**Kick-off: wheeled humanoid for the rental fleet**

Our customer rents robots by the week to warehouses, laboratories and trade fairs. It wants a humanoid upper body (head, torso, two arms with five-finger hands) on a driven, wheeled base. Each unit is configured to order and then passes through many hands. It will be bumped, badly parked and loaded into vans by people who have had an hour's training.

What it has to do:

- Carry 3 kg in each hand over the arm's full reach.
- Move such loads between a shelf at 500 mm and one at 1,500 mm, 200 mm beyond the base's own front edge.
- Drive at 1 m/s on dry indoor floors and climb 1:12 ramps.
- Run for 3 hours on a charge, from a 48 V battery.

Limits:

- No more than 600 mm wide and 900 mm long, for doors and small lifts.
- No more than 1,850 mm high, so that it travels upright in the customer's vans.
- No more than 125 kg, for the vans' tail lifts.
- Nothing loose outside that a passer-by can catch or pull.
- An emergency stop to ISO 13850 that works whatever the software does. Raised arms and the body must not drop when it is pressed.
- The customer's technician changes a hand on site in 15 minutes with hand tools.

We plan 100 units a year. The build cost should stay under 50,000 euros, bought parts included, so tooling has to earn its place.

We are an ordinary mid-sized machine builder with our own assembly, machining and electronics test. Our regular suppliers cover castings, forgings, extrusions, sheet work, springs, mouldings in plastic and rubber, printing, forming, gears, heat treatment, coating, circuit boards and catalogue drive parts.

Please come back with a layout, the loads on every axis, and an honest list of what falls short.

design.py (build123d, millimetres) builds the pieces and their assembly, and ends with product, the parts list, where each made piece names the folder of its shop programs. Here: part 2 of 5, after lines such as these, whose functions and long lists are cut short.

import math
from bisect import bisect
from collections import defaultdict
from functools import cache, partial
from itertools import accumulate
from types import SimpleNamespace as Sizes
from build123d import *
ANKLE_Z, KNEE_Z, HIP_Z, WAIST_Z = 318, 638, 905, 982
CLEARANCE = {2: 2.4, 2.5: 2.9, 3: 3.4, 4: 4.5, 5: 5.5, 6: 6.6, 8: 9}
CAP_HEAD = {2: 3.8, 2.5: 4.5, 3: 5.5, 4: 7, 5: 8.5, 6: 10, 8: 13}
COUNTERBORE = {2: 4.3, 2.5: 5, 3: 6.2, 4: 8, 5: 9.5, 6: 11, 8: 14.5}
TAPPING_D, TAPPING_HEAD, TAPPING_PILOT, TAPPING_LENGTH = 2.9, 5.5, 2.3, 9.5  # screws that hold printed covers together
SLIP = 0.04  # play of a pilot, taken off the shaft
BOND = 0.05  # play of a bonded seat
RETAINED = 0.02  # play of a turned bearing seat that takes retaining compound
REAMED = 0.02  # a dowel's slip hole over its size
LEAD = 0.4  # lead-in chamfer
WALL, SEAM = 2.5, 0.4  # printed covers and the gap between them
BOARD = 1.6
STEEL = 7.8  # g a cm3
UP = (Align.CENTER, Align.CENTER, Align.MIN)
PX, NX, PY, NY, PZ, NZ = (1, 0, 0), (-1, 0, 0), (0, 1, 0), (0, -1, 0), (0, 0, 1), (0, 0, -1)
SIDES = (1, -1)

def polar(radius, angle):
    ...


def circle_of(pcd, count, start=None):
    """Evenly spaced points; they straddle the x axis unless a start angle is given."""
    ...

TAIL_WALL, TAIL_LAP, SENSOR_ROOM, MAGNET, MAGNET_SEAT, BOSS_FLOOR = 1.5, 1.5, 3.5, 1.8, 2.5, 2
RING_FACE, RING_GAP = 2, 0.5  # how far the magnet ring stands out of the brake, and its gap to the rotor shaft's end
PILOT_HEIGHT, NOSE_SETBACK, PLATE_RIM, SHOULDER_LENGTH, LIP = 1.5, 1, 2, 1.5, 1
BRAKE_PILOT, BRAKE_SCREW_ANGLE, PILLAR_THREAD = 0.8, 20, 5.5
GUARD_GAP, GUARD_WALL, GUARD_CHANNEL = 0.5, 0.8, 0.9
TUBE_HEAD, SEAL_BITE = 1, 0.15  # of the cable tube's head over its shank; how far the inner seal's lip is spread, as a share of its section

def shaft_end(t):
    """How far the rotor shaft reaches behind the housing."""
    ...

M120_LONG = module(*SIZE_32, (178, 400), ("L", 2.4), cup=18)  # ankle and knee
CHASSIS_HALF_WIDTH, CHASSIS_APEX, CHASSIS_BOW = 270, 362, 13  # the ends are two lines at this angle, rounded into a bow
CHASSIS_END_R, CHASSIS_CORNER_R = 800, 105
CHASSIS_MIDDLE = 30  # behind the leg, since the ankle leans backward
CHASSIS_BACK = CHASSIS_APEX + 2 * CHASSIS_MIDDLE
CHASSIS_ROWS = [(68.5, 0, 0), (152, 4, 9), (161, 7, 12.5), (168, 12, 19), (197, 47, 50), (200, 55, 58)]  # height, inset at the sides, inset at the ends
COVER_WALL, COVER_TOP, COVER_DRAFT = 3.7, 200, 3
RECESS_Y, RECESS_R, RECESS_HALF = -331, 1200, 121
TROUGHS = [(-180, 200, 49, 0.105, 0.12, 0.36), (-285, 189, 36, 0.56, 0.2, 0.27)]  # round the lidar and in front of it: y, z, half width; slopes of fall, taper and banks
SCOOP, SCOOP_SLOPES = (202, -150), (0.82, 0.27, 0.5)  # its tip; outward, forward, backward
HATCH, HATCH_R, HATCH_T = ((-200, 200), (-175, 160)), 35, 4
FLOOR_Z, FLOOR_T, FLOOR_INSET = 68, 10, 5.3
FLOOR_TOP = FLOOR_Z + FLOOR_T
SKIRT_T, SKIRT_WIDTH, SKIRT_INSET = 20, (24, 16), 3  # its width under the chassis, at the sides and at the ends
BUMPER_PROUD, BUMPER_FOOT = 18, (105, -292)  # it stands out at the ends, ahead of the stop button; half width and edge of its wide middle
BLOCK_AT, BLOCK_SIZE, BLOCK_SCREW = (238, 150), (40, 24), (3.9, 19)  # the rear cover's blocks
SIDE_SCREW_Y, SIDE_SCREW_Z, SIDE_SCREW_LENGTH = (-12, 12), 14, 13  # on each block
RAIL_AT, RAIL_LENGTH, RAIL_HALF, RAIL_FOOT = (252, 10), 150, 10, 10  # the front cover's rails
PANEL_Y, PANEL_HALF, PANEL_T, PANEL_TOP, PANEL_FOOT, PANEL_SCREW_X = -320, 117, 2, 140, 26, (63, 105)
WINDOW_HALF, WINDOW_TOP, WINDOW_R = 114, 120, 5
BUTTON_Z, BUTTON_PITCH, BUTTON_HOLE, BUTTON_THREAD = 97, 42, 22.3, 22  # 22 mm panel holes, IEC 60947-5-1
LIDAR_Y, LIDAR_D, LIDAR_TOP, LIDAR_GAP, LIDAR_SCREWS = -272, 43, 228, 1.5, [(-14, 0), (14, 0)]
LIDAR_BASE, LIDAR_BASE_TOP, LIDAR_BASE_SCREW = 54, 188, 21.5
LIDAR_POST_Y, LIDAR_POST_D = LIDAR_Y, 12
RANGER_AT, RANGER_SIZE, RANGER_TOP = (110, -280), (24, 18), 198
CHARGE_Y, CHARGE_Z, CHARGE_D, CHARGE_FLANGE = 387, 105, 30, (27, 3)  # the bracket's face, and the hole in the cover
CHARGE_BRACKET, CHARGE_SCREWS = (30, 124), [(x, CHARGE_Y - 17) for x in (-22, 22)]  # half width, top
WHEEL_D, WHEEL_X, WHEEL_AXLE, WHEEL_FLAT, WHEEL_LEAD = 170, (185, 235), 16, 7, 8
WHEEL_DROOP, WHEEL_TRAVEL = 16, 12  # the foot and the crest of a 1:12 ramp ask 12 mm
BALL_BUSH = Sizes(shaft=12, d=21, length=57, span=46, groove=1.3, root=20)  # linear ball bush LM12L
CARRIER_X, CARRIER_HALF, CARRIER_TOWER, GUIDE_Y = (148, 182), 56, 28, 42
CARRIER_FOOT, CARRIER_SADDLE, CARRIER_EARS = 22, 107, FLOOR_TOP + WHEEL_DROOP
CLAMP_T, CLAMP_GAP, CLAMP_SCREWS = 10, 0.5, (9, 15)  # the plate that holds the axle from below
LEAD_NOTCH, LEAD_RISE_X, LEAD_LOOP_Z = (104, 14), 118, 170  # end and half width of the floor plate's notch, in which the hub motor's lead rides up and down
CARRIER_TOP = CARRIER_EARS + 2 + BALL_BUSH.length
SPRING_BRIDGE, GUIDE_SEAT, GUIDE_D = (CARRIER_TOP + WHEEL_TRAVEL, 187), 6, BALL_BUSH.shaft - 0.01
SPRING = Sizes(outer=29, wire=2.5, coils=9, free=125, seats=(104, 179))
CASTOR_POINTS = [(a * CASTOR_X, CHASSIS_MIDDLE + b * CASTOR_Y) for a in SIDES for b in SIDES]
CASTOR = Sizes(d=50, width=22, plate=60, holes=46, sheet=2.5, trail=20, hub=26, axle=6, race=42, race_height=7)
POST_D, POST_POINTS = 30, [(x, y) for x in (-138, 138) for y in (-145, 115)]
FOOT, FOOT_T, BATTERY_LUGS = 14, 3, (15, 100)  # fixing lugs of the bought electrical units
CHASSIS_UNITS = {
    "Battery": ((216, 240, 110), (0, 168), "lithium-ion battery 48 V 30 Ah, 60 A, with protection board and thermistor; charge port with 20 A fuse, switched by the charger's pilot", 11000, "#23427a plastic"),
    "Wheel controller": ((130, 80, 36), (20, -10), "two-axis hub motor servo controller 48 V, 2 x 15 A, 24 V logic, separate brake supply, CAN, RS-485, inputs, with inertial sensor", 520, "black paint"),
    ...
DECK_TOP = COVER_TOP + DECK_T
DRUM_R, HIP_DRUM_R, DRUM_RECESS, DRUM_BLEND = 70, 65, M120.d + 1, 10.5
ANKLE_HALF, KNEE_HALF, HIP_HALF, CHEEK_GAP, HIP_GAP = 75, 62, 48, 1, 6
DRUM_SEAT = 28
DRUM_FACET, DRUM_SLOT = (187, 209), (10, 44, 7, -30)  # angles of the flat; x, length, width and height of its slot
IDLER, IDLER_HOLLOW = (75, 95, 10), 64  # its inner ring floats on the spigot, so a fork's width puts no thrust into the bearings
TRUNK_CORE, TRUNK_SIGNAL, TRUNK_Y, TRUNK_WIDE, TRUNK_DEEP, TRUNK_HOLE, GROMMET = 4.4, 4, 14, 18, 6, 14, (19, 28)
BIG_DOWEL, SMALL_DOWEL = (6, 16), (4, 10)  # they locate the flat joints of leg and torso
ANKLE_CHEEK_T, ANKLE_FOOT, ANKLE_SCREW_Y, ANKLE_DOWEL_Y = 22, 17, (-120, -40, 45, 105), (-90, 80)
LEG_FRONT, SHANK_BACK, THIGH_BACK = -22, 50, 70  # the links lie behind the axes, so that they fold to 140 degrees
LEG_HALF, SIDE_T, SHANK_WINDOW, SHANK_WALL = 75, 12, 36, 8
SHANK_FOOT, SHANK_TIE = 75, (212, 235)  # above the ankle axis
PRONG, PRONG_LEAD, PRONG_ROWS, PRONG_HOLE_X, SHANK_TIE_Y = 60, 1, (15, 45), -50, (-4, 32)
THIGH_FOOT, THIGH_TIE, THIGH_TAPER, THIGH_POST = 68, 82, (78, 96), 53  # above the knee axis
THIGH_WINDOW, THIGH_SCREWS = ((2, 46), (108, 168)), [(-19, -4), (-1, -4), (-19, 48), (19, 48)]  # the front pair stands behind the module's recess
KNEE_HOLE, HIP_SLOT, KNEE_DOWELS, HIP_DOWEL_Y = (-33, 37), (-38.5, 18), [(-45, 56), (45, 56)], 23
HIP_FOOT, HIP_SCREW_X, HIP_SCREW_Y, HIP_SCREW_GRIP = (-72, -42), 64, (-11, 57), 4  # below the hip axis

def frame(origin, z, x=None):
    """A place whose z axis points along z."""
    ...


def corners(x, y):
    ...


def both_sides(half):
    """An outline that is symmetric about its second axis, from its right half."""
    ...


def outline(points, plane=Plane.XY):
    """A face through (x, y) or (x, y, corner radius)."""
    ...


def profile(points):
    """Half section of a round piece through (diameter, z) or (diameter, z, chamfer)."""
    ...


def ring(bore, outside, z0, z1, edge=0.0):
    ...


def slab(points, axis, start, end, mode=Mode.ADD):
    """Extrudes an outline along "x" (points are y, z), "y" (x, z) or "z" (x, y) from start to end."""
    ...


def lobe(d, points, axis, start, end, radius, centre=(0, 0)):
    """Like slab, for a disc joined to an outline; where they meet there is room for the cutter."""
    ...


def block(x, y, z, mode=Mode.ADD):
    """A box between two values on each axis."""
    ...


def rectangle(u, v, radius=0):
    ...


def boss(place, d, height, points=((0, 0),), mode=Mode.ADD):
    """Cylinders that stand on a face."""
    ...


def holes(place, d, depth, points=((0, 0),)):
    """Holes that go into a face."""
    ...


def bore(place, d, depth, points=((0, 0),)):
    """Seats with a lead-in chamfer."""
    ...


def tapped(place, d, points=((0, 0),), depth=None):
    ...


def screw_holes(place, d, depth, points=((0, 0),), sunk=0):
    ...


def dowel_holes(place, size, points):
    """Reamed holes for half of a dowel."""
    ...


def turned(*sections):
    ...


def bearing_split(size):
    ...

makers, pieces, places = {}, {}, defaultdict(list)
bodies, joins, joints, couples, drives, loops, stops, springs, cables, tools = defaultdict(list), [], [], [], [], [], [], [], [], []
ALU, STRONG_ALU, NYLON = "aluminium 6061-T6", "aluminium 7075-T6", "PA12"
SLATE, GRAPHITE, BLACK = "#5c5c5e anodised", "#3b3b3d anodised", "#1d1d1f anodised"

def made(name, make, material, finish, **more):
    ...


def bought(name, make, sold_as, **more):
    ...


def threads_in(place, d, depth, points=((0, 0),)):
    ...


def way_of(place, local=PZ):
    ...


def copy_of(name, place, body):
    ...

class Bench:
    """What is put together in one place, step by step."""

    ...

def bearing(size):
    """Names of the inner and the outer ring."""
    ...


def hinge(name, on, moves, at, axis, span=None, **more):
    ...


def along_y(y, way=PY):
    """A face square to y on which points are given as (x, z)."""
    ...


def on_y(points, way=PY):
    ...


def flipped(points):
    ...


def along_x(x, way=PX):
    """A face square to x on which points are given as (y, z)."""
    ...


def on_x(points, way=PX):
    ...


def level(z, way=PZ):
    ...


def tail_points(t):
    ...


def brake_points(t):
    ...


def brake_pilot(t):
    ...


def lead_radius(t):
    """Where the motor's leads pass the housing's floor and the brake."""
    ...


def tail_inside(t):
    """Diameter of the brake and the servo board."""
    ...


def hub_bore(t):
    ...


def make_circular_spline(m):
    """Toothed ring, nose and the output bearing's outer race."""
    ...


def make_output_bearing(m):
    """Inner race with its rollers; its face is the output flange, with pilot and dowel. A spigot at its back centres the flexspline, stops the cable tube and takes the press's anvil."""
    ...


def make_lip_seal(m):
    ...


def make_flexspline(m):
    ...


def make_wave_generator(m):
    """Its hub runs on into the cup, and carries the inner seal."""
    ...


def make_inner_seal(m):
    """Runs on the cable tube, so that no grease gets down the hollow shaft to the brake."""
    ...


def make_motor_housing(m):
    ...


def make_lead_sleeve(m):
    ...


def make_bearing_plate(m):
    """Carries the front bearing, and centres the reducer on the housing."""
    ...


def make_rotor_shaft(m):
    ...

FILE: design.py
def make_stator(m):
    """Lamination stack with its potted end windings."""
    top, coil, inside = m.z_stack + m.stack, m.motor - 3.2, m.air + 2
    return turned(profile([(m.air, m.z_stack), (inside, m.z_stack), (inside, m.z_stack - m.winding, 0.8), (coil, m.z_stack - m.winding, 0.8), (coil, m.z_stack), (m.motor, m.z_stack, 0.3),
                           (m.motor, top), (coil, top), (coil, top + m.winding, 0.8), (inside, top + m.winding, 0.8), (inside, top), (m.air, top)]))


def make_rotor(m):
    return turned(ring(m.rotor_bore, m.air - 0.8, m.z_stack, m.z_stack + m.stack, 0.3))


def tube_end(m):
    return m.z_board if m.tail.bore else m.z_shaft - 0.3


def tube_head(t):
    """With its interference in the output bearing."""
    return t.tube + TUBE_HEAD + t.grip - 0.01


def make_cable_tube(m):
    """Lines the spinning shaft, and brings the output's angle back to the board. Its head is pressed into the output bearing, down to its shoulder."""
    t, head = m.tail, tube_head(m.tail)
    with BuildPart() as tube:
        revolve(profile([(t.bore, PILOT_HEIGHT), (head, PILOT_HEIGHT), (head, -m.out_width, 0.2), (t.tube, -m.out_width), (t.tube, tube_end(m), 0.3), (t.bore, tube_end(m))]), Axis.Z)
    return tube.part


# Tail pieces have their origin on the housing's rear face, and z points backward.
def board_level(t):
    return (t.brake or MAGNET_SEAT) + SENSOR_ROOM


def make_brake(t):
    """Pressure plate, armature and coil. It is centred on the housing and screwed down steel on metal; three tapped pillars carry the board and the cover."""
    inside, slot = t.bearing[0] + 6.5, t.pcd - 2 * t.screw - 1
    with BuildPart() as brake:
        revolve(profile([(brake_pilot(t), 0), (tail_inside(t), 0, 0.3), (tail_inside(t), t.brake, 0.3), (inside, t.brake), (inside, 2.7), (slot, 2.7), (slot, 1.1), (brake_pilot(t), 1.1)]), Axis.Z)
        screw_holes(level(t.brake), t.screw, t.brake, brake_points(t), t.screw)
        boss(level(t.brake), 2 * t.screw, SENSOR_ROOM, tail_points(t))
        tapped(level(board_level(t)), t.screw, tail_points(t), PILLAR_THREAD)
        holes(level(t.brake), t.screw + 0.4, t.brake, [(lead_radius(t), 0)])
    return brake.part


def make_brake_disc(t):
    seat, hub, rim = hub_bore(t), bearing_split(t.bearing), t.pcd - 2 * t.screw - 2
    return turned(profile([(seat, -LIP, 0.3), (hub, -LIP), (hub, 1.2), (rim, 1.2), (rim, 2.6), (hub, 2.6), (hub, shaft_end(t) - MAGNET_SEAT), (seat, shaft_end(t) - MAGNET_SEAT)]))


def make_board_spacer(t):
    return turned(ring(CLEARANCE[t.screw], 2 * t.screw, 0, board_level(t)))


def track(t):
    """Inner and outer diameter of the motor's code track."""
    return 2 * t.sensors[1] - t.track, 2 * t.sensors[1] + t.track


def make_code_ring(t):
    """An aluminium hub on the shaft's end takes the motor's reflective track out round the output's magnet, whose field is the only one at the board."""
    seat, hub, (inside, outside) = t.bearing[0] + BOND, t.bearing[0] + 5, track(t)
    if not t.brake:
        return turned(ring(seat, outside, 0.3, MAGNET_SEAT + MAGNET))
    foot, end = shaft_end(t) - MAGNET_SEAT, t.brake
    return turned(profile([(seat, foot), (hub, foot), (hub, end + 0.2), (outside, end + 0.2), (outside, end + MAGNET), (inside, end + MAGNET), (inside, shaft_end(t)), (seat, shaft_end(t))]))


def make_output_magnet(t):
    """Its rim lies under the sensor. The larger rings reach down into the brake's bore, which keeps the steel shaft's end away from their field."""
    if not t.bore:  # a disc on the spindle's end
        return turned(ring(0, t.tube, MAGNET_SEAT + 0.3, MAGNET_SEAT + MAGNET))
    return turned(ring(t.tube + 0.02, t.magnet[0], shaft_end(t) + RING_GAP, t.brake + RING_FACE))


def lead_lane(t):
    """The radii between which the motor's leads go round: from the guard, or as far from the code ring, out to the pillars."""
    return track(t)[1] / 2 + GUARD_GAP + GUARD_WALL, t.pcd / 2 - t.screw


def make_lead_guard(t):
    """A wall round the code ring, and a roof that holds the motor's leads down outside it. The roof centres it between the pillars."""
    (wall, pillars), roof = lead_lane(t), t.brake + GUARD_CHANNEL
    with BuildPart() as guard:
        revolve(ring(2 * (wall - GUARD_WALL), 2 * wall, t.brake, board_level(t) - SENSOR_ROOM + MAGNET), Axis.Z)
        revolve(ring(2 * wall, 2 * pillars - 0.2, roof, roof + GUARD_WALL), Axis.Z)
        for x, y in t.leads + ([t.coil] if t.brake else []):  # notches where they rise to the board
            with Locations(Rot(0, 0, math.degrees(math.atan2(y, x)))):
                block((wall + 0.01, pillars + 1), (-1, 1), (roof, roof + GUARD_WALL), Mode.SUBTRACT)
    return guard.part


def make_servo_board(t):
    with BuildPart() as board:
        Cylinder(tail_inside(t) / 2, BOARD, align=UP)
        if t.bore:
            holes(level(BOARD), t.tube + 0.6, BOARD)
        holes(level(BOARD), t.screw + 0.2, BOARD, tail_points(t))
        holes(level(BOARD), t.lead_hole, BOARD, t.leads)  # the motor's leads are soldered in
    return board.part


def make_tail_cover(t):
    board, inside = board_level(t) + BOARD, t.d - 2 * TAIL_WALL
    end, way = board + t.room + TAIL_WALL, t.bore + 1 if t.bore else 0
    with BuildPart() as cover:
        revolve(profile([(inside, 0.3 - TAIL_LAP), (t.d, 0.3 - TAIL_LAP), (t.d, end, 1), (way, end), (way, end - TAIL_WALL), (inside, end - TAIL_WALL)]), Axis.Z)
        boss(level(board), 2 * t.screw + 1, t.room, tail_points(t))
        for x, y in tail_points(t):  # the bosses run out into the wall round the screw heads
            boss(level(board + BOSS_FLOOR / 2), COUNTERBORE[t.screw] + 2, t.room - BOSS_FLOOR / 2, [(x, y)])
        revolve(ring(t.d, t.d + 4, 0, end), Axis.Z, mode=Mode.SUBTRACT)
        screw_holes(level(end), t.screw, end - board, tail_points(t), end - board - BOSS_FLOOR)
        slab(rectangle((t.d / 2 - 0.7 * t.socket, t.d), (-t.socket / 2, t.socket / 2), 1), "z", board, end, Mode.SUBTRACT)  # the plugs go in here
    return cover.part


def output_holes(m, place, thickness, sunk=0, blind=0):
    """Pilot, dowel and screw holes of the link that a module turns; place is the output face."""
    inward = place * Rot(180, 0, 0)
    bore(inward, m.pilot, blind or thickness)
    holes(inward, m.dowel + REAMED, PILOT_HEIGHT + 2, m.dowel_point)
    screw_holes(place * Pos(0, 0, thickness), m.out_screw, thickness, m.out_points, sunk)


def seat_holes(m, place, depth):
    """Bore and threads of the link that carries a module; place is the module's."""
    seat = place * Pos(0, 0, m.z_seat)
    bore(seat, m.housing, depth)
    tapped(seat, m.screw, m.mount_points)
    holes(seat, CLEARANCE[m.screw], 1.5, m.own_points)


def build_module(name, m, place, turned_to, case, driven):
    """One module on its bench. place is where its case lies, turned_to where its output does."""
    t, rotor, bench = m.tail, f"{name} rotor", Bench(f"{name} module")
    front, back, tail = way_of(place), way_of(place, NZ), place * Pos(0, 0, m.z_tail) * Rot(180, 0, 0)
    gear = f"strain wave reducer with crossed roller bearing, size {m.size}, {'long cup' if m.cup else 'flat type'}, {m.ratio} to 1, {m.rated} N m"
    motor = f"frameless torque motor {m.motor} x {m.stack}, bore {m.rotor_bore}, {m.torque} N m, 48 V"
    flat, behind = m.flat, place * Pos(0, 0, -m.cup)  # the motor is the same behind a longer gear
    inner, outer = bearing(m.bearing)

    def part(label, make, sold_as, material, finish, density, size=m, name=None, **more):
        piece = f"{label} {name or size.name}"
        return piece if piece in pieces else bought(piece, partial(make, size), sold_as, material=material, finish=finish, grams=round(density * make(size).volume / 1000, 2), **more)

    def seat_bearing(z, on_shaft, way):
        rings = spindle.unit([(inner, rotor), (outer, case)], place * Pos(0, 0, z), way, 30)
        joins.append([rings[0], on_shaft, "press"])
        return rings[1]

    spindle = Bench(f"{name} spindle")
    shaft = spindle.put(made(f"Rotor shaft {m.d}", partial(make_rotor_shaft, flat), "alloy steel 42CrMo4", "blackened steel"), behind, rotor)
    magnets = spindle.put(part("Rotor", make_rotor, motor, "steel ring with neodymium magnets", "nickel", 7.6, flat), behind, rotor, front, 40, (shaft, "glue"))
    front_ring, rear_ring = seat_bearing(m.z_gear - m.bearing[2], shaft, front), seat_bearing(m.z_tail + LIP, shaft, back)
    housing = bench.put(made(f"Motor housing {m.d}", partial(make_motor_housing, flat), ALU, BLACK), behind, case)
    lead = lead_radius(t)
    bench.put(part("Lead sleeve", make_lead_sleeve, f"insulating bush for motor leads, bore {t.screw - 0.1:g}", "PA6", "white plastic", 1.14, flat), behind * Pos(lead, 0), case, back, 12, (housing, "glue"))
    stator = bench.put(part("Stator", make_stator, motor, "laminated steel, copper windings", "copper", 6.5, flat), behind, case, front, 40, (housing, "glue"))
    bench.take(spindle, front, 70)
    joins.append([rear_ring, housing, "glue"])
    bench.put(made(f"Bearing plate {m.d}", partial(make_bearing_plate, flat), ALU, "aluminium"), behind, case, front, 30, (front_ring, "glue"))
    if t.brake:  # disc and wave generator are each pressed on while the shaft's other end is open and stands on the press's anvil
        pillars, (kind, holds) = threads_in(level(board_level(t)), t.screw, PILLAR_THREAD, tail_points(t)), m.brake
        brake = f"spring-applied brake {holds} N m, 48 V {48 ** 2 / t.ohms:.0f} W, bore {t.bearing[0]}"
        seat, disc = bench.unit([(part("Brake", make_brake, brake, "steel, copper coil", "zinc steel", 6, t, kind, threads=pillars), case),
                                 (part("Brake disc", make_brake_disc, brake, "steel, friction lining", "grey steel", 5, t, kind), rotor)], tail, back, 30)
        joins.append([disc, shaft, "press"])
        bench.screws(tail * level(t.brake - t.screw), t.screw, t.brake - t.screw, case, brake_points(t), m.z_floor - m.z_tail)
    generator = copy_of(part("Wave generator", make_wave_generator, gear, "bearing steel", "bright steel", 6.5), place, rotor)
    flexspline = copy_of(part("Flexspline", make_flexspline, gear, "alloy steel", "bright steel", STEEL), turned_to, driven)
    output = copy_of(part("Output bearing", make_output_bearing, gear, "bearing steel", "bright steel", STEEL, threads=threads_in(level(0), m.out_screw, m.out_width - 0.5, m.out_points)), turned_to, driven)
    spline = copy_of(part("Circular spline", make_circular_spline, gear, "alloy steel", "blackened steel", STEEL), place, case)
    lip_seal, inner_seal = [copy_of(part(label, make, gear, "rubber NBR", "black rubber", 1.3), place, body) for label, make, body in (("Lip seal", make_lip_seal, case), ("Inner seal", make_inner_seal, rotor))]
    bench.step([generator, inner_seal], front, 30)
    joins.append([generator, shaft, "press"])
    reducer = Bench(f"{name} reducer")  # the tube is pressed in while the cup is empty, and the output bearing's spigot stands on a hollow anvil
    reducer.step([spline, lip_seal, output, flexspline])
    tube = reducer.put(made(f"{'Cable tube' if t.bore else 'Output spindle'} {m.name}", partial(make_cable_tube, m), "stainless steel 304", "steel"), turned_to, driven, front, 100 + m.cup, (output, "press"))
    bench.take(reducer, front, 100 + m.cup)
    bench.screws(place * Pos(0, 0, -m.nose_length), m.screw, m.flange, case, m.own_points, m.housing_flange + 0.5)
    if not t.brake:
        spacer = bought("Board spacer", partial(make_board_spacer, t), "spacer sleeve 2.4 x 4 x 6", material="brass", finish="brass", grams=0.4)
        bench.step([copy_of(spacer, tail * Pos(*p), case) for p in tail_points(t)], back, 20)
    sold_as = f"reflective optical code ring {track(t)[1]:g} with index, on an aluminium hub, bore {t.bearing[0]}"
    bench.put(part("Code ring", make_code_ring, sold_as, "aluminium", "aluminium", 2.7, t), tail, rotor, back, 20, (shaft, "glue"))
    if t.guard:
        bench.put(made(f"Lead guard {t.name}", partial(make_lead_guard, t), NYLON, "white plastic"), tail, case, back, 20, (seat if t.brake else housing, "glue"))
    magnet = f"ring {t.magnet[0]} x {t.tube} x {t.magnet[1]}, N45SH" if t.bore else f"{t.tube} x {MAGNET - 0.3:g}"
    sold_as = f"neodymium magnet {magnet}, magnetised across"
    bench.put(part("Output magnet ring" if t.bore else "Output magnet", make_output_magnet, sold_as, "neodymium", "nickel", 7.5, t), tail, driven, back, 20, (tube, "glue"))
    bench.put(made(f"Servo board {t.name}", partial(make_servo_board, t), "FR4", "green"), tail * Pos(0, 0, board_level(t)), case, back, 20)
    bench.put(made(f"Tail cover {t.name}", partial(make_tail_cover, t), NYLON, "#1d1d1f plastic"), tail, case, back, 40)
    grip, engaged = (BOARD + BOSS_FLOOR, PILLAR_THREAD - 1) if t.brake else (board_level(t) + BOARD + BOSS_FLOOR, m.z_floor - m.z_tail)
    bench.screws(tail * level(board_level(t) + BOARD + BOSS_FLOOR), t.screw, grip, case, tail_points(t), engaged)
    lay_module_leads(m, place, tail, case)
    hinge(rotor, case, rotor, place.position, front)
    return bench, [stator, magnets], [generator, flexspline]


def fit_module(bench, name, m, place, turned_to, on, moves, axis, span, speed, case_moves=False):
    """Bolts a module into its seat, and lists the joint that it drives."""
    case, driven = (moves, on) if case_moves else (on, moves)
    module_bench, motor, gearing = build_module(name, m, place, turned_to, case, driven)
    bench.take(module_bench, way_of(place), 20 - m.z_end)
    bench.screws(place * Pos(0, 0, -m.nose_length), m.screw, m.flange + m.housing_flange, case, m.mount_points)
    hinge(name, on, moves, place.position, axis, span)
    sense = Vector(axis).dot(Vector(way_of(place))) * (-1 if case_moves else 1)
    couples.append({"follows": f"{name} rotor", "drive": name, "ratio": -m.ratio * round(sense), "between": gearing, "unit": True})
    drives.append({"joint": name, "by": motor, "rated": m.rated, "peak": m.peak, "speed": speed, "brake": bool(m.tail.brake)})


def bolt_output(bench, m, place, grip, body):
    bench.screws(place * Pos(0, 0, grip), m.out_screw, grip, body, m.out_points, m.out_width - 1.2)


# ================================================================ chassis
def plan(side_inset, end_inset):
    """The chassis' outline seen from above."""
    half, apex = CHASSIS_HALF_WIDTH - side_inset, CHASSIS_APEX - end_inset / math.cos(math.radians(CHASSIS_BOW))
    corner, end_r, corner_r = apex - half * math.tan(math.radians(CHASSIS_BOW)), CHASSIS_END_R - end_inset, CHASSIS_CORNER_R - side_inset
    return both_sides([(0, -apex, end_r), (half, -corner, corner_r), (half, 2 * CHASSIS_MIDDLE + corner, corner_r), (0, 2 * CHASSIS_MIDDLE + apex, end_r)])


def cover_rows(wall):
    """The cover's rows, moved in square to its surface."""
    rows = []
    for k, (z, side, end) in enumerate(CHASSIS_ROWS):
        slopes = [math.atan2((b[1] + b[2] - a[1] - a[2]) / 2, b[0] - a[0]) for a, b in zip(CHASSIS_ROWS, CHASSIS_ROWS[1:])] + [math.pi / 2]
        below, above = slopes[max(k - 1, 0)], slopes[k]
        reach, mean = wall / math.cos((above - below) / 2), (above + below) / 2
        rows.append((z - reach * math.sin(mean) - (k == 0 and bool(wall)), side + reach * math.cos(mean), end + reach * math.cos(mean)))
    return rows


def room_above(facets, wall):
    with BuildPart(mode=Mode.PRIVATE) as room:
        block((-CHASSIS_APEX, CHASSIS_APEX), (-CHASSIS_APEX, 0), (FLOOR_TOP, COVER_TOP + 10))
        for facet in facets:
            split(bisect_by=facet.offset(-wall))
    return room.part


@cache
def cover_hollows(wall):
    """What is sunk into the front cover: the panel's recess, the lidar's trough and a scoop at each shoulder."""
    with BuildPart(mode=Mode.PRIVATE) as recess:
        sag = RECESS_HALF ** 2 / (2 * RECESS_R)
        for z in (FLOOR_Z - 10, CHASSIS_ROWS[3][0]):
            with BuildSketch(Plane.XY.offset(z)):
                with BuildLine():
                    ThreePointArc((-RECESS_HALF, RECESS_Y + sag), (0, RECESS_Y), (RECESS_HALF, RECESS_Y + sag))
                    Polyline((RECESS_HALF, RECESS_Y + sag), (RECESS_HALF + 120, RECESS_Y - 25), (-RECESS_HALF - 120, RECESS_Y - 25), (-RECESS_HALF, RECESS_Y + sag))
                make_face()
                offset(amount=wall + (z - WINDOW_TOP - 4) * math.tan(math.radians(COVER_DRAFT)), kind=Kind.INTERSECTION)
        loft(ruled=True)
    drop, front, back = SCOOP_SLOPES
    troughs = [[Plane((side * half, y, z), z_dir=(-side * bank, abs(side) * taper * bank - fall, 1)) for side in (-1, 0, 1)] for y, z, half, fall, taper, bank in TROUGHS]
    scoops = [[Plane((side * SCOOP[0], SCOOP[1], COVER_TOP), z_dir=(side * drop, slope, 1)) for slope in (front, -back)] for side in SIDES]
    return [recess.part, *(room_above(facets, wall) for facets in troughs + scoops)]


@cache
def cover_body(wall, end):
    """The front (-1) or rear (1) cover's solid form; with a wall, the forming tool under it."""
    with BuildPart(mode=Mode.PRIVATE) as form:
        loft([outline(plan(side, ends), Plane.XY.offset(z)) for z, side, ends in cover_rows(wall)], ruled=True)
        if end < 0:
            for hollow in cover_hollows(wall):
                add(hollow, mode=Mode.SUBTRACT)
    return form.part


def hatch_outline(gap=0):
    return rectangle(*((a - gap, b + gap) for a, b in HATCH), HATCH_R + gap)


def ranger_outline(side, gap=0):
    return rectangle(*((c - size / 2 - gap, c + size / 2 + gap) for c, size in zip((side * RANGER_AT[0], RANGER_AT[1]), RANGER_SIZE)), 4 + gap)


def lidar_outline(y=0, gap=0):
    half = LIDAR_BASE / 2 + gap
    return rectangle((-half, half), (y - half, y + half), 5 + gap)


def panel_window():
    return both_sides([(WINDOW_HALF, FLOOR_Z - 6), (WINDOW_HALF, WINDOW_TOP, WINDOW_R)])

def make_chassis_cover(end):
    with BuildPart() as cover:
        add(cover_body(0, end))
        add(cover_body(COVER_WALL, end), mode=Mode.SUBTRACT)
        block((-CHASSIS_APEX, CHASSIS_APEX), (end * SEAM, -end * CHASSIS_BACK), (0, 2 * COVER_TOP), Mode.SUBTRACT)
        slab(hatch_outline(1), "z", COVER_TOP - 20, COVER_TOP + 1, Mode.SUBTRACT)
        if end < 0:
            slab(lidar_outline(LIDAR_Y, LIDAR_GAP), "z", COVER_TOP - 30, COVER_TOP, Mode.SUBTRACT)
            for side in SIDES:
                slab(ranger_outline(side, 0.1), "z", COVER_TOP - 30, COVER_TOP, Mode.SUBTRACT)
            slab(panel_window(), "y", -CHASSIS_APEX, PANEL_Y + 10, Mode.SUBTRACT)
        else:
            holes(along_y(CHASSIS_BACK), CHARGE_D, 50, on_y([(0, CHARGE_Z)]))
            for side in SIDES:
                for place in side_screws(block_place(side)):
                    holes(place * Pos(0, 0, 1), CLEARANCE[3], COVER_WALL + 2)
    return cover.part


def side_wall(z, wall=COVER_WALL):
    """Where the covers' side wall is, so high above the floor plate; with no wall, its outside."""
    (z0, in0, _), (z1, in1, _) = cover_rows(wall)[:2]
    return CHASSIS_HALF_WIDTH - in0 - (in1 - in0) * (FLOOR_TOP + z - z0) / (z1 - z0)


def block_place(side):
    return Pos(side * BLOCK_AT[0], BLOCK_AT[1], FLOOR_TOP) * Rot(0, 0, 90 - 90 * side)


def side_screws(block_at):
    """Where the rear cover's screws bear, square to its wall."""
    out = Vector(1, 0, side_wall(0, 0) - side_wall(1, 0)).normalized()
    return [block_at * frame((side_wall(SIDE_SCREW_Z, 0) - BLOCK_AT[0], y, SIDE_SCREW_Z), tuple(out)) for y in SIDE_SCREW_Y]


def make_cover_block():
    """Stays on the floor plate; the rear cover is screwed to it from the side. Origin: its own screw."""
    long, tall = BLOCK_SIZE
    with BuildPart() as lug:
        slab([(-8, 0), *((side_wall(z) - BLOCK_AT[0] - BOND, z) for z in (0, tall)), (12, tall), (-8, tall / 2 + 2)], "y", -long / 2, long / 2)
        holes(level(0, NZ), BLOCK_SCREW[0] - 0.8, BLOCK_SCREW[1] - FLOOR_T + 2)
        for place in side_screws(Pos()):
            holes(place, TAPPING_PILOT, SIDE_SCREW_LENGTH + 1.5)
    return lug.part


def make_cover_rail():
    """Bonded inside the front cover; its tongue is screwed down from above, under the rear cover. Origin: that screw."""
    tall, seam = BLOCK_SIZE[1], -RAIL_AT[1] - 1
    foot, top = (side_wall(z) - RAIL_AT[0] - BOND for z in (0, tall))
    with BuildPart() as rail:
        slab([(-RAIL_HALF, 0), (foot, 0), (top, tall), (top - 4, tall), (top - 4, RAIL_FOOT, 3), (-RAIL_HALF, RAIL_FOOT)], "y", -RAIL_LENGTH, seam)
        slab([(-RAIL_HALF, seam), (RAIL_HALF, seam), (RAIL_HALF, RAIL_HALF, 4), (-RAIL_HALF, RAIL_HALF, 4)], "z", 0, RAIL_FOOT)
        screw_holes(level(RAIL_FOOT), 4, RAIL_FOOT)
    return rail.part


def unit_lugs(size):
    """Screw holes of a bought electrical unit: two, or four on the battery, where a driver reaches them behind the deck."""
    x, y = size[0] / 2 + FOOT / 2, size[1] / 2 + FOOT / 2
    return [(side * x, at) for side in SIDES for at in BATTERY_LUGS] if min(size[:2]) > 150 else [(-x, 0), (x, 0)] if size[0] > size[1] else [(0, -y), (0, y)]


def make_electrical_unit(size, screw=4):
    """A closed case on lugs; its terminals are left out."""
    with BuildPart() as unit:
        slab(rectangle((-size[0] / 2, size[0] / 2), (-size[1] / 2, size[1] / 2), 3), "z", 0, size[2])
        chamfer(unit.faces().sort_by(Axis.Z)[-1].edges(), 1.5)
        for x, y in unit_lugs(size):
            block((x - FOOT / 2 - 1, x + FOOT / 2 + 1), (y - FOOT / 2 - 1, y + FOOT / 2 + 1), (0, FOOT_T))
        screw_holes(level(FOOT_T), screw, FOOT_T, unit_lugs(size))
    return unit.part


GUIDE_X = sum(CARRIER_X) / 2
CASTOR_SCREWS = corners(CASTOR.holes / 2, CASTOR.holes / 2)
PANEL_SCREWS = [(side * x, PANEL_Y + PANEL_FOOT - 9) for side in SIDES for x in PANEL_SCREW_X]
RAIL_SCREWS = [(side * RAIL_AT[0], RAIL_AT[1]) for side in SIDES]


def floor_threads():
    """Tapped holes of the floor plate, by size."""
    units = [(at[0] + x, at[1] + y) for size, at, *_ in CHASSIS_UNITS.values() for x, y in unit_lugs(size)]
    return {4: units + PANEL_SCREWS + RAIL_SCREWS + CHARGE_SCREWS, 5: [(a + x, b + y) for a, b in CASTOR_POINTS for x, y in CASTOR_SCREWS]}


def make_floor_plate():
    with BuildPart() as plate:
        slab(plan(FLOOR_INSET, FLOOR_INSET), "z", FLOOR_Z, FLOOR_TOP)
        for side in SIDES:  # a tongue runs out through the cover's window, and carries the bumper
            slab([(side * x, y, r) for x, y, r in rectangle((WINDOW_HALF - 2, 2 * RECESS_HALF), (-CHASSIS_APEX, PANEL_Y), 2)], "z", FLOOR_Z, FLOOR_TOP, Mode.SUBTRACT)
            (end, half), neck = LEAD_NOTCH, CARRIER_FOOT + 4
            well = [(end, -half, 10), (CARRIER_X[0] - 3, -half, 4), (CARRIER_X[0] - 3, -neck, 4), (WHEEL_X[0] - 2, -neck, 2), (WHEEL_X[0] - 2, -WHEEL_D / 2 - 5, 5), (WHEEL_X[1] + 4, -WHEEL_D / 2 - 5, 5)]
            slab([(side * x, y, r) for x, y, r in well + [(x, -y, r) for x, y, r in well[::-1]]], "z", FLOOR_Z, FLOOR_TOP, Mode.SUBTRACT)
        screw_holes(level(FLOOR_TOP), 8, FLOOR_T, POST_POINTS)
        screw_holes(level(FLOOR_TOP), 6, FLOOR_T, corners(GUIDE_X, GUIDE_Y))
        screw_holes(level(FLOOR_TOP), 4, FLOOR_T, [(0, LIDAR_POST_Y), *((side * BLOCK_AT[0], BLOCK_AT[1]) for side in SIDES)])
        for d, points in floor_threads().items():
            tapped(level(FLOOR_TOP), d, points, FLOOR_T)
    return plate.part


def make_skirt(inset):
    """Half of a rubber ring under the floor plate. Its wide middle takes a knock into the plate."""
    half, edge = BUMPER_FOOT
    with BuildPart() as skirt:
        slab(plan(inset, inset - BUMPER_PROUD), "z", 0, SKIRT_T)
        with BuildPart(mode=Mode.SUBTRACT):
            slab(plan(*SKIRT_WIDTH), "z", 0, SKIRT_T)
            slab(both_sides([(half, edge, 10), (half + 30, -CHASSIS_APEX)]), "z", 0, SKIRT_T, Mode.SUBTRACT)
        block((-CHASSIS_APEX, CHASSIS_APEX), (CHASSIS_MIDDLE - 0.2, CHASSIS_BACK + BUMPER_PROUD), (0, SKIRT_T), Mode.SUBTRACT)
    return skirt.part


def make_deck_post():
    top = COVER_TOP - HATCH_T
    with BuildPart() as post:
        revolve(ring(0, POST_D, FLOOR_TOP, top, 0.8), Axis.Z)
        tapped(level(top), 8)
        tapped(level(FLOOR_TOP, NZ), 8)
    return post.part


def make_lidar_post():
    """Props the lidar's shelf."""
    with BuildPart() as post:
        revolve(ring(0, LIDAR_POST_D, FLOOR_TOP, PANEL_TOP - PANEL_T, 0.5), Axis.Z)
        tapped(level(FLOOR_TOP, NZ), 4)
    return post.part


def make_hatch():
    """The chassis' flat top; it is clamped between the posts and the deck, and the covers come off without it."""
    with BuildPart() as hatch:
        slab(hatch_outline(), "z", COVER_TOP - HATCH_T, COVER_TOP)
        screw_holes(level(COVER_TOP), 8, HATCH_T, POST_POINTS)
        holes(level(COVER_TOP), GROMMET[1], HATCH_T, [(TRUNK_X, TRUNK_Y)])
    return hatch.part


def make_hatch_grommet():
    """Keeps the trunk cable off the edges of the hatch and the deck."""
    (inside, outside), lip = GROMMET, 2
    return turned(ring(inside, outside, 0, HATCH_T), ring(inside, outside + 2 * lip, -lip, 0))


BUTTON_X = [(k - 2) * BUTTON_PITCH for k in range(5)]


def make_button_panel():
    """Bent sheet: a foot on the floor plate, the face, and a shelf for the lidar."""
    t, shelf = PANEL_T, LIDAR_D / 2 + 4
    with BuildPart() as panel:
        slab([(PANEL_Y + PANEL_FOOT, FLOOR_TOP), (PANEL_Y, FLOOR_TOP, 2 * t), (PANEL_Y, PANEL_TOP - 3 * t), (PANEL_Y + t, PANEL_TOP - 3 * t), (PANEL_Y + t, FLOOR_TOP + t, t), (PANEL_Y + PANEL_FOOT, FLOOR_TOP + t)], "x", -PANEL_HALF, PANEL_HALF)
        block((-PANEL_HALF, PANEL_HALF), (PANEL_Y, PANEL_Y + t), (WINDOW_TOP + 4, PANEL_TOP), Mode.SUBTRACT)
        slab([(PANEL_Y, WINDOW_TOP), (PANEL_Y, PANEL_TOP, 2 * t), (LIDAR_Y + shelf, PANEL_TOP), (LIDAR_Y + shelf, PANEL_TOP - t), (PANEL_Y + t, PANEL_TOP - t, t), (PANEL_Y + t, WINDOW_TOP)], "x", -shelf, shelf)
        holes(along_y(PANEL_Y, NY), BUTTON_HOLE, t, [(x, BUTTON_Z) for x in BUTTON_X])
        screw_holes(level(FLOOR_TOP + t), 4, t, PANEL_SCREWS)
        screw_holes(level(PANEL_TOP), 3, t, [(x, y + LIDAR_Y) for x, y in LIDAR_SCREWS])
    return panel.part


def barrel(depth):
    """The threaded barrel of a 22 mm panel part, from the panel's face backward."""
    return [(BUTTON_THREAD, 0), (BUTTON_THREAD, -12), (BUTTON_THREAD - 2.5, -12), (BUTTON_THREAD - 2.5, -depth, 1), (0, -depth)]


def make_stop_button():
    return turned(profile([(0, 24), (20, 23), (28, 19), (28, 12, 1), (18, 12), (18, 5), (36, 5, 1), (36, 0), *barrel(36)]))


def make_power_button():
    return turned(profile([(0, 2), (12, 2), (12, 1.2), (15, 1.2), (15, 2), (24, 2, 0.8), (24, 0), *barrel(30)]))


def make_release_button():
    """Flush in its bezel, so that nothing presses it by chance."""
    return turned(profile([(0, 1.6), (19, 1.6), (19, 1), (20, 1), (20, 2), (28, 2, 1), (28, 0), *barrel(26)]))


def make_network_socket():
    with BuildPart() as socket:
        revolve(profile([(0, 3), (24, 3, 1), (24, 0), *barrel(32)]), Axis.Z)
        with BuildSketch():
            RegularPolygon(13, 6, major_radius=False)
        extrude(amount=2)
        block((-6, 6), (-3, 5), (-11, 3), Mode.SUBTRACT)  # RJ45
        block((-3, 3), (-6, -3), (-11, 3), Mode.SUBTRACT)
    return socket.part


def make_charging_socket():
    """Its contacts are sleeves, sunk in holes that no finger or coin enters."""
    flange, thick = CHARGE_FLANGE
    with BuildPart() as socket:
        revolve(profile([(0, thick), (flange, thick, 0.8), (flange, 0), *barrel(30)]), Axis.Z)
        holes(level(thick), 3, 14, circle_of(10, 3))
    return socket.part


def make_charging_bracket():
    """Bent sheet on the floor plate: it takes the plug's push and pull, and the cover comes off without the socket."""
    t, (half, top) = PANEL_T, CHARGE_BRACKET
    with BuildPart() as bracket:
        slab([(CHARGE_Y - PANEL_FOOT, FLOOR_TOP), (CHARGE_Y, FLOOR_TOP, 2 * t), (CHARGE_Y, top), (CHARGE_Y - t, top), (CHARGE_Y - t, FLOOR_TOP + t, t), (CHARGE_Y - PANEL_FOOT, FLOOR_TOP + t)], "x", -half, half)
        holes(along_y(CHARGE_Y), BUTTON_HOLE, t, on_y([(0, CHARGE_Z)]))
        screw_holes(level(FLOOR_TOP + t), 4, t, CHARGE_SCREWS)
    return bracket.part


def make_panel_nut():
    with BuildPart() as nut:
        with BuildSketch():
            RegularPolygon(13, 6, major_radius=False)
            Circle(BUTTON_THREAD / 2, mode=Mode.SUBTRACT)
        extrude(amount=4)
    return nut.part


def make_lidar():
    """A round head, screwed to a square base."""
    tall, base, heads = LIDAR_TOP - PANEL_TOP, LIDAR_BASE_TOP - PANEL_TOP, corners(LIDAR_BASE_SCREW, LIDAR_BASE_SCREW)
    with BuildPart() as lidar:
        slab(lidar_outline(), "z", 0, base)
        revolve(profile([(0, 0), (LIDAR_D, 0), (LIDAR_D, tall, 2), (0, tall)]), Axis.Z)
        boss(level(base), CAP_HEAD[3], 2, heads)
        holes(level(base + 2), 2.5, 1.5, heads)
        holes(level(0, NZ), 3, 8, LIDAR_SCREWS)
    return lidar.part


def make_range_sensor():
    with BuildPart() as sensor:
        slab(rectangle(*((-size / 2, size / 2) for size in RANGER_SIZE), 4), "z", -16, 0)
        holes(level(0), RANGER_SIZE[1] - 4, 3)
        boss(level(-3), 8, 2)
    return sensor.part


def make_castor_plate():
    c, king = CASTOR, CASTOR.axle + 2
    with BuildPart() as plate:
        slab(rectangle((-c.plate / 2, c.plate / 2), (-c.plate / 2, c.plate / 2), 6), "z", -c.sheet, 0)
        screw_holes(level(0), 5, c.sheet, CASTOR_SCREWS)
        crown = -2 * c.sheet - c.race_height
        revolve(profile([(0, -c.sheet), (0.75 * c.race, -c.sheet), (0.92 * c.race, -c.sheet - 0.45 * c.race_height), (king, -c.sheet - 0.45 * c.race_height), (king, crown - 0.1), (king + 5, crown - 0.1), (king, crown - 2), (0, crown - 2)]), Axis.Z)
    return plate.part


def make_castor_fork():
    c = CASTOR
    top, axle = -c.sheet - c.race_height, c.d / 2 - FLOOR_Z
    with BuildPart() as fork:
        slab([(-c.race / 2, top), (c.race / 2, top), (c.race / 2, top - 6), (8 - c.trail, axle - 8, 7), (-c.trail - 9, axle - 8, 7)], "y", -c.hub / 2 - c.sheet, c.hub / 2 + c.sheet)
        block((-c.d, c.d), (-c.hub / 2, c.hub / 2), (-FLOOR_Z, top - c.sheet), Mode.SUBTRACT)
        revolve(profile([(0, top), (c.race, top), (0.92 * c.race, top + 0.53 * c.race_height), (0, top + 0.53 * c.race_height)]), Axis.Z)
        holes(level(0), c.axle + 2.2, 20)
        boss(along_y(-c.hub / 2 - c.sheet - 2), c.axle, c.hub + 2 * c.sheet + 4, on_y([(-c.trail, axle)]))
    return fork.part


def make_castor_wheel():
    c = CASTOR
    return turned(profile([(c.axle + 0.2, 0.2 - c.hub / 2), (14, 0.2 - c.hub / 2), (14, -c.width / 2), (c.d, -c.width / 2, 3), (c.d, c.width / 2, 3), (14, c.width / 2), (14, c.hub / 2 - 0.2), (c.axle + 0.2, c.hub / 2 - 0.2)]))


def make_hub_motor_axle():
    """The hub motor's stator on its axle; z runs along the robot's x."""
    inner, outer = WHEEL_X
    with BuildPart() as axle:
        revolve(profile([(WHEEL_LEAD + 0.5, CARRIER_X[0]), (WHEEL_AXLE - SLIP, CARRIER_X[0], 0.8), (WHEEL_AXLE - SLIP, CARRIER_X[1]), (22, CARRIER_X[1]), (22, inner + 8.1), (110, inner + 8.1), (110, outer - 8.1), (WHEEL_LEAD + 0.5, outer - 8.1)]), Axis.Z)
        block((-WHEEL_AXLE, WHEEL_AXLE), (WHEEL_FLAT, WHEEL_AXLE), CARRIER_X, Mode.SUBTRACT)
    return axle.part


def make_hub_motor_wheel():
    inner, outer = WHEEL_X
    return turned(profile([(22.1, inner), (WHEEL_D, inner, 6), (WHEEL_D, outer, 6), (130, outer), (126, outer - 3), (0, outer - 3), (0, outer - 8), (111, outer - 8), (111, inner + 8), (22.1, inner + 8)]))


CLAMP_POINTS = [(GUIDE_X + x, y) for x, y in corners(*CLAMP_SCREWS)]
CLAMP_TOP = (WHEEL_D - WHEEL_AXLE + SLIP) / 2
GUIDE_POINTS = [(GUIDE_X, -GUIDE_Y), (GUIDE_X, GUIDE_Y)]


def make_wheel_carrier():
    """The axle's slot and the spring's seat, between two towers for the ball bushes. The axle goes in from below, and bears on its flat."""
    low = CLAMP_TOP + CLAMP_GAP
    with BuildPart() as carrier:
        slab(both_sides([(CARRIER_FOOT, low), (CARRIER_FOOT, CARRIER_EARS, 5.5), (CARRIER_HALF, CARRIER_EARS), (CARRIER_HALF, CARRIER_TOP), (CARRIER_TOWER, CARRIER_TOP), (CARRIER_TOWER, CARRIER_SADDLE, 5.5)]), "x", *CARRIER_X)
        slab(both_sides([(WHEEL_AXLE / 2 + 1, low), (WHEEL_AXLE / 2, low + 1), (WHEEL_AXLE / 2, WHEEL_D / 2 + WHEEL_FLAT, 3.2)]), "x", *CARRIER_X, Mode.SUBTRACT)
        bore(level(CARRIER_TOP), BALL_BUSH.d + RETAINED, BALL_BUSH.length, GUIDE_POINTS)
        holes(level(CARRIER_TOP), BALL_BUSH.shaft + 2, CARRIER_TOP - CARRIER_EARS, GUIDE_POINTS)
        holes(level(CARRIER_SADDLE), SPRING.outer + 1, CARRIER_SADDLE - SPRING.seats[0], [(GUIDE_X, 0)])
        tapped(level(low, NZ), 6, CLAMP_POINTS)
    return carrier.part


def make_axle_clamp():
    """Presses the axle's flat into the carrier. With its four screws out, the wheel drops through the floor plate."""
    with BuildPart() as clamp:
        slab(rectangle(CARRIER_X, (-CARRIER_FOOT, CARRIER_FOOT), 3), "z", CLAMP_TOP - CLAMP_T, CLAMP_TOP)
        screw_holes(level(CLAMP_TOP), 6, CLAMP_T, CLAMP_POINTS)
    return clamp.part


def make_guide_bush():
    b = BALL_BUSH
    with BuildPart() as bush:
        revolve(ring(b.shaft + 0.04, b.d, 0, b.length, 0.4), Axis.Z)
        for z in ((b.length - b.span) / 2, (b.length + b.span) / 2 - b.groove):
            revolve(ring(b.root, b.d + 1, z, z + b.groove), Axis.Z, mode=Mode.SUBTRACT)
    return bush.part


def make_wheel_guide():
    top = SPRING_BRIDGE[0] + GUIDE_SEAT
    with BuildPart() as guide:
        revolve(ring(0, GUIDE_D, FLOOR_TOP, top, LEAD), Axis.Z)
        tapped(level(FLOOR_TOP, NZ), 6)
        tapped(level(top), 6)
    return guide.part


def make_spring_bridge():
    """Ties the two guides, seats the spring, and stops the carrier."""
    low, high = SPRING_BRIDGE
    with BuildPart() as bridge:
        slab(rectangle(CARRIER_X, (-CARRIER_HALF, CARRIER_HALF), 4), "z", low, high)
        bore(level(low, NZ), BALL_BUSH.shaft + REAMED, GUIDE_SEAT, GUIDE_POINTS)
        bore(level(low, NZ), SPRING.outer + 1, SPRING.seats[1] - low, [(GUIDE_X, 0)])
        screw_holes(level(high), 6, high - low, GUIDE_POINTS)
    return bridge.part


def make_wheel_spring():
    return turned(ring(SPRING.outer - 2 * SPRING.wire, SPRING.outer, 0, SPRING.seats[1] - SPRING.seats[0]))


def build_suspension(bench, side):
    tag = "left" if side > 0 else "right"
    carrier, turn, unit = f"{tag} wheel carrier", Rot(0, 0, 90 - 90 * side), Bench(f"{tag} carrier unit")
    body = unit.put(made("Wheel carrier", make_wheel_carrier, ALU, "aluminium"), turn, carrier)
    bush = bought("Guide bush", make_guide_bush, "linear ball bush 12 x 21 x 57, long, sealed", material="bearing steel", finish="bright steel", grams=80)
    for point in GUIDE_POINTS:
        unit.put(bush, turn * Pos(*point, CARRIER_TOP - BALL_BUSH.length), carrier, PZ, 60, (body, "glue"))
    bench.step([copy_of(made("Wheel guide", make_wheel_guide, "steel C45", "blackened steel"), turn * Pos(*point), "chassis") for point in GUIDE_POINTS], PZ, 20)
    bench.screws(turn * level(FLOOR_Z, NZ), 6, FLOOR_T, "chassis", GUIDE_POINTS)
    bench.take(unit, PZ, 130)
    (low, high), x = SPRING.seats, side * GUIDE_X
    coil = bench.put(made("Wheel spring", make_wheel_spring, "spring steel", "zinc steel"), Pos(x, 0, low), "chassis", PZ, 60)
    bridge = bench.put(made("Spring bridge", make_spring_bridge, ALU, "aluminium"), turn, "chassis", PZ, 40)  # a press holds it down until it is screwed
    bench.screws(turn * level(SPRING_BRIDGE[1]), 6, SPRING_BRIDGE[1] - SPRING_BRIDGE[0] - GUIDE_SEAT, "chassis", GUIDE_POINTS, 12)
    springs.append({"copy": coil, "from": ["chassis", (x, 0, high)], "to": [carrier, (x, 0, low)]})
    travel = f"{tag} suspension"
    joints.append({"name": travel, "type": "slide", "on": "chassis", "moves": carrier, "at": (x, 0, WHEEL_D / 2), "axis": PZ, "range": [-WHEEL_DROOP, WHEEL_TRAVEL], "holds_by": "load"})  # the floor holds it against its spring
    stops.extend([{"joint": travel, "at": -WHEEL_DROOP, "between": [body, "Floor plate-1"]}, {"joint": travel, "at": WHEEL_TRAVEL, "between": [body, bridge]}])


def fit_drive_wheel(bench, side):
    """From below, with the chassis jacked up; its lead is plugged into the controller from the side."""
    tag = "left" if side > 0 else "right"
    carrier, wheel, turn = f"{tag} wheel carrier", f"{tag} wheel", Rot(0, 0, 90 - 90 * side)
    hub_motor = "hub servo motor 48 V 350 W, 170 x 50, 12 N m, with encoder and brake"
    motor = bench.unit([(bought("Hub motor axle", make_hub_motor_axle, hub_motor, material="steel, copper windings", finish="steel", grams=1900), carrier),
                        (bought("Hub motor wheel", make_hub_motor_wheel, hub_motor, material="aluminium, polyurethane tread", finish="black rubber", grams=1700), wheel)], turn * along_x(0) * Pos(0, WHEEL_D / 2), NZ, 150)
    bench.put(made("Axle clamp", make_axle_clamp, "mild steel S235", "blackened steel"), turn, carrier, NZ, 30)
    bench.screws(turn * level(CLAMP_TOP - CLAMP_T, NZ), 6, CLAMP_T + CLAMP_GAP, carrier, CLAMP_POINTS)
    hinge(wheel, carrier, wheel, (side * WHEEL_X[0], 0, WHEEL_D / 2), PX)
    drives.append({"joint": wheel, "by": motor, "rated": 12, "peak": 30, "speed": 800, "brake": True})


def build_chassis(bench):
    body, underside = "chassis", level(FLOOR_Z, NZ)
    floor = bench.put(made("Floor plate", make_floor_plate, "mild steel S235", "black paint"), Pos(), body)
    castor = "swivel castor, top plate 60 x 60, 50 x 22 polyurethane, 68 high, 80 kg"
    for k, (x, y) in enumerate(CASTOR_POINTS, 1):
        top = Pos(x, y, FLOOR_Z) * Rot(0, 0, -90)
        axle = top * along_y(0) * Pos(*on_y([(-CASTOR.trail, CASTOR.d / 2 - FLOOR_Z)])[0])
        bench.step([copy_of(bought("Castor plate", make_castor_plate, castor, material="zinc steel", finish="zinc steel", grams=95), top, body),
                    copy_of(bought("Castor fork", make_castor_fork, castor, material="zinc steel", finish="zinc steel", grams=115), top, f"castor fork {k}"),
                    copy_of(bought("Castor wheel", make_castor_wheel, castor, material="polyurethane on nylon", finish="#3b3b3d plastic", grams=48), axle, f"castor wheel {k}")], NZ, 30)
        bench.screws(top * level(-CASTOR.sheet, NZ), 5, CASTOR.sheet, body, CASTOR_SCREWS, FLOOR_T)
        hinge(f"castor swivel {k}", body, f"castor fork {k}", top.position, PZ, holds_by="load")
        hinge(f"castor roll {k}", f"castor fork {k}", f"castor wheel {k}", axle.position, PX)
    for side in SIDES:
        build_suspension(bench, side)
    post = made("Deck post", make_deck_post, ALU, "aluminium")
    bench.step([copy_of(post, Pos(*p), body) for p in POST_POINTS], PZ, 20)
    bench.screws(underside, 8, FLOOR_T, body, [(x, -y) for x, y in POST_POINTS])
    for name, (size, at, sold_as, grams, finish) in CHASSIS_UNITS.items():
        bench.put(bought(name, partial(make_electrical_unit, size), sold_as, material="electrical unit", finish=finish, grams=grams), Pos(*at, FLOOR_TOP), body, PZ, 130)
        bench.screws(Pos(*at, FLOOR_TOP + FOOT_T), 4, FOOT_T, body, unit_lugs(size), FLOOR_T)

    bench.put(made("Lidar post", make_lidar_post, ALU, "aluminium"), Pos(0, LIDAR_POST_Y), body, PZ, 20)
    bench.screws(Pos(0, LIDAR_POST_Y) * underside, 4, FLOOR_T, body)
    bench.step([copy_of(made("Cover block", make_cover_block, NYLON, "grey plastic"), block_place(side), body) for side in SIDES], PZ, 20)
    bench.tapping_screws([block_place(side) * level(-FLOOR_T, NZ) for side in SIDES], body, *BLOCK_SCREW)

    panel = Bench("button panel")
    panel.put(made("Button panel", make_button_panel, "aluminium 5052-H32", "#1d1d1f paint"), Pos(), body)
    thread = {"d": BUTTON_THREAD, "pitch": 1.5, "from": (0, 0, 0)}
    male = [{"male": True, **thread, "to": (0, 0, -12)}]
    release = bought("Release button", make_release_button, "panel push button 22 mm, flush, momentary, 48 V DC 5 A", material="PA6", finish="#1d1d1f plastic", grams=20, threads=male)
    fittings = [bought("Stop button", make_stop_button, "emergency stop button 22 mm, 28 mm head, twist release, 2 NC", material="PA6", finish="#e01010 plastic", grams=36, threads=male),
                bought("Network socket", make_network_socket, "RJ45 panel coupler 22 mm", material="PA6", finish="#1d1d1f plastic", grams=16, threads=male), release, release,
                bought("Power button", make_power_button, "panel push button 22 mm, latching, 48 V DC 5 A, lit green", material="PC", finish="#20b030 plastic", grams=24, threads=male)]
    nut = bought("Panel nut", make_panel_nut, "panel nut M22 x 1.5", material="PA6", finish="black plastic", grams=1.2, threads=[{"male": False, **thread, "to": (0, 0, 4)}])
    panel.step([copy_of(name, along_y(PANEL_Y, NY) * Pos(x, BUTTON_Z), body) for name, x in zip(fittings, BUTTON_X)], NY, 45)
    panel.step([copy_of(nut, along_y(PANEL_Y + PANEL_T) * Pos(x, -BUTTON_Z), body) for x in BUTTON_X], PY, 40)
    panel.put(bought("Lidar", make_lidar, "2D lidar 24 V 3 W, 54 x 54 x 88, Ethernet", material="aluminium, PC", finish="#9c9d9f paint", grams=170, threads=threads_in(level(0, NZ), 3, 8, LIDAR_SCREWS)), Pos(0, LIDAR_Y, PANEL_TOP), body, PZ, 30)
    panel.screws(Pos(0, LIDAR_Y) * level(PANEL_TOP - PANEL_T, NZ), 3, PANEL_T, body, LIDAR_SCREWS)
    bench.take(panel, PZ, 80)
    bench.screws(level(FLOOR_TOP + PANEL_T), 4, PANEL_T, body, PANEL_SCREWS, FLOOR_T)
    inlet = Bench("charging inlet")
    inlet.put(made("Charging bracket", make_charging_bracket, "aluminium 5052-H32", "#1d1d1f paint"), Pos(), body)
    socket = bought("Charging socket", make_charging_socket, "panel socket 22 mm, 2 poles and pilot, touch-safe, 60 V 20 A", material="PA6, brass", finish="black plastic", grams=18, threads=male)
    inlet.put(socket, along_y(CHARGE_Y) * Pos(0, -CHARGE_Z), body, PY, 40)
    inlet.put(nut, along_y(CHARGE_Y - PANEL_T, NY) * Pos(0, CHARGE_Z), body, NY, 40)
    bench.take(inlet, PZ, 60)
    bench.screws(level(FLOOR_TOP + PANEL_T), 4, PANEL_T, body, CHARGE_SCREWS, FLOOR_T)

    shell = Bench("front chassis cover")
    cover = shell.put(made("Front chassis cover", partial(make_chassis_cover, -1), "ABS", "#c2c2c3 paint"), Pos(), body)
    for side, at in zip(SIDES, RAIL_SCREWS):
        shell.put(handed("Cover rail", make_cover_rail, side, NYLON, "grey plastic"), Pos(*at, FLOOR_TOP), body, (-side, 0, 0), 30, (cover, "glue"))
        shell.put(bought("Range sensor", make_range_sensor, "time-of-flight range sensor 24 V, 24 x 18, RS-485", material="PC", finish="#8f9092 plastic", grams=9), Pos(side * RANGER_AT[0], RANGER_AT[1], RANGER_TOP), body, PZ, 25, (cover, "glue"))
    bench.take(shell, PZ, 180)
    bench.screws(level(FLOOR_TOP + RAIL_FOOT), 4, RAIL_FOOT, body, RAIL_SCREWS, FLOOR_T - 1)
    bench.put(made("Rear chassis cover", partial(make_chassis_cover, 1), "ABS", "#c2c2c3 paint"), Pos(), body, PZ, 180)
    for side in SIDES:
        bench.tapping_screws(side_screws(block_place(side)), body, length=SIDE_SCREW_LENGTH)
    for turn in (Pos(), Pos(0, 2 * CHASSIS_MIDDLE) * Rot(0, 0, 180)):
        bumper = bench.put(made("Bumper", partial(make_skirt, 0), "rubber NR", "#58585a rubber"), turn * Pos(0, 0, FLOOR_Z - SKIRT_T), body, NZ, 60, (floor, "glue"))
        bench.put(made("Skirt", partial(make_skirt, SKIRT_INSET), "rubber NR", "#3f3f41 rubber"), turn * Pos(0, 0, FLOOR_Z - 2 * SKIRT_T), body, NZ, 40, (bumper, "glue"))
    lid = Bench("hatch")
    hatch = lid.put(made("Hatch", make_hatch, "aluminium 5052-H32", "#c2c2c3 paint"), Pos(), body)
    grommet = bought("Hatch grommet", make_hatch_grommet, "rubber cable grommet for a 28 mm hole, bore 19", material="rubber NBR", finish="black rubber", grams=3)
    lid.put(grommet, Pos(TRUNK_X, TRUNK_Y, COVER_TOP - HATCH_T), body, NZ, 15, (hatch, "glue"))
    bench.take(lid, PZ, 20)
    for side in SIDES:
        fit_drive_wheel(bench, side)


# ================================================================ leg: each piece is measured from the axis of a joint
TRUNK_X = -ANKLE_HALF - CHEEK_GAP - TRUNK_DEEP / 2
ANKLE_FLOOR = DECK_TOP - ANKLE_Z
ANKLE_SCREW_X = ANKLE_HALF + CHEEK_GAP + ANKLE_CHEEK_T / 2
SHANK = KNEE_Z - ANKLE_Z
THIGH_TOP = HIP_Z + HIP_FOOT[0] - KNEE_Z
SHANK_WEB, SHANK_CHANNEL = LEG_HALF - SIDE_T, (LEG_FRONT + SHANK_WALL + 0.05, SHANK_BACK - SHANK_WALL - 0.05)
PRONG_SCREWS = [(y, SHANK_FOOT + z) for z in PRONG_ROWS for y in SHANK_TIE_Y]
HIP_DOWELS = [(side * HIP_SCREW_X, HIP_DOWEL_Y) for side in SIDES]
HIP_IDLER = HIP_HALF + HIP_GAP - CHEEK_GAP  # the bearing stands out, so that the trunk passes between it and the module


def from_below(points):
    return [(x, -y) for x, y in points]


def leg_module(face):
    return frame((face, 0, 0), PX, PZ)

def drum_bores(m, half, face):
    """Seats for the module at one end and for the idler bearing at the other."""
    holes(along_x(LEG_HALF), DRUM_RECESS, LEG_HALF - face - m.z_seat)
    seat_holes(m, leg_module(face), DRUM_SEAT)
    holes(along_x(-half, NX), m.housing + 1, face + m.z_seat + half - DRUM_SEAT)
    bore(along_x(-half, NX), IDLER[1] + BOND, IDLER[2])


def drum_face():
    """The flat and its slot, low on the drum's front."""
    a, b = (polar(DRUM_R, angle) for angle in DRUM_FACET)
    slab([a, b, (b[0] - 20, b[1]), (a[0] - 20, a[1])], "x", -LEG_HALF, LEG_HALF, Mode.SUBTRACT)
    x, long, wide, z = DRUM_SLOT
    slab(rectangle((x - long / 2, x + long / 2), (z - wide / 2, z + wide / 2), wide / 2 - 0.1), "y", -DRUM_R, b[0] + 3, Mode.SUBTRACT)


def make_ankle_drum():
    with BuildPart() as drum:
        lobe(2 * DRUM_R, rectangle((LEG_FRONT, SHANK_BACK), (0, SHANK_FOOT)), "x", -ANKLE_HALF, ANKLE_HALF, DRUM_BLEND)
        drum_face()
        drum_bores(M120_LONG, ANKLE_HALF, ANKLE_HALF + CHEEK_GAP)
        (front, back), inner, lead = SHANK_CHANNEL, SHANK_WINDOW + 1, PRONG_LEAD
        prong = [(inner, front), (SHANK_WEB - lead, front), (SHANK_WEB, front + lead), (SHANK_WEB, back - lead), (SHANK_WEB - lead, back), (inner, back)]
        for way, points in ((PX, prong), (NX, flipped(prong))):  # each channel of the shank is pushed over its prong from the side
            slab(points, "z", SHANK_FOOT, SHANK_FOOT + PRONG)
            tapped(along_x(way[0] * SHANK_WEB, way), 8, on_x(PRONG_SCREWS, way))
        holes(level(SHANK_FOOT + PRONG), TRUNK_HOLE, PRONG + SHANK_FOOT / 2, [(PRONG_HOLE_X, TRUNK_Y)])
    return drum.part


def make_knee_drum():
    with BuildPart() as drum:
        boss(along_x(-KNEE_HALF), 2 * DRUM_R, 2 * KNEE_HALF)
        block((-KNEE_HALF, KNEE_HALF), (0, THIGH_BACK), (0, THIGH_FOOT))
        block((-KNEE_HALF, KNEE_HALF), (LEG_FRONT, THIGH_BACK), (THIGH_FOOT, DRUM_R), Mode.SUBTRACT)
        drum_face()
        drum_bores(M120_LONG, KNEE_HALF, KNEE_HALF + CHEEK_GAP)
        tapped(level(THIGH_FOOT), 8, THIGH_SCREWS, 18)
        dowel_holes(level(THIGH_FOOT), BIG_DOWEL, KNEE_DOWELS)
        holes(level(THIGH_FOOT), TRUNK_HOLE, THIGH_FOOT - TRUNK_HOLE / 2, [KNEE_HOLE])
    return drum.part
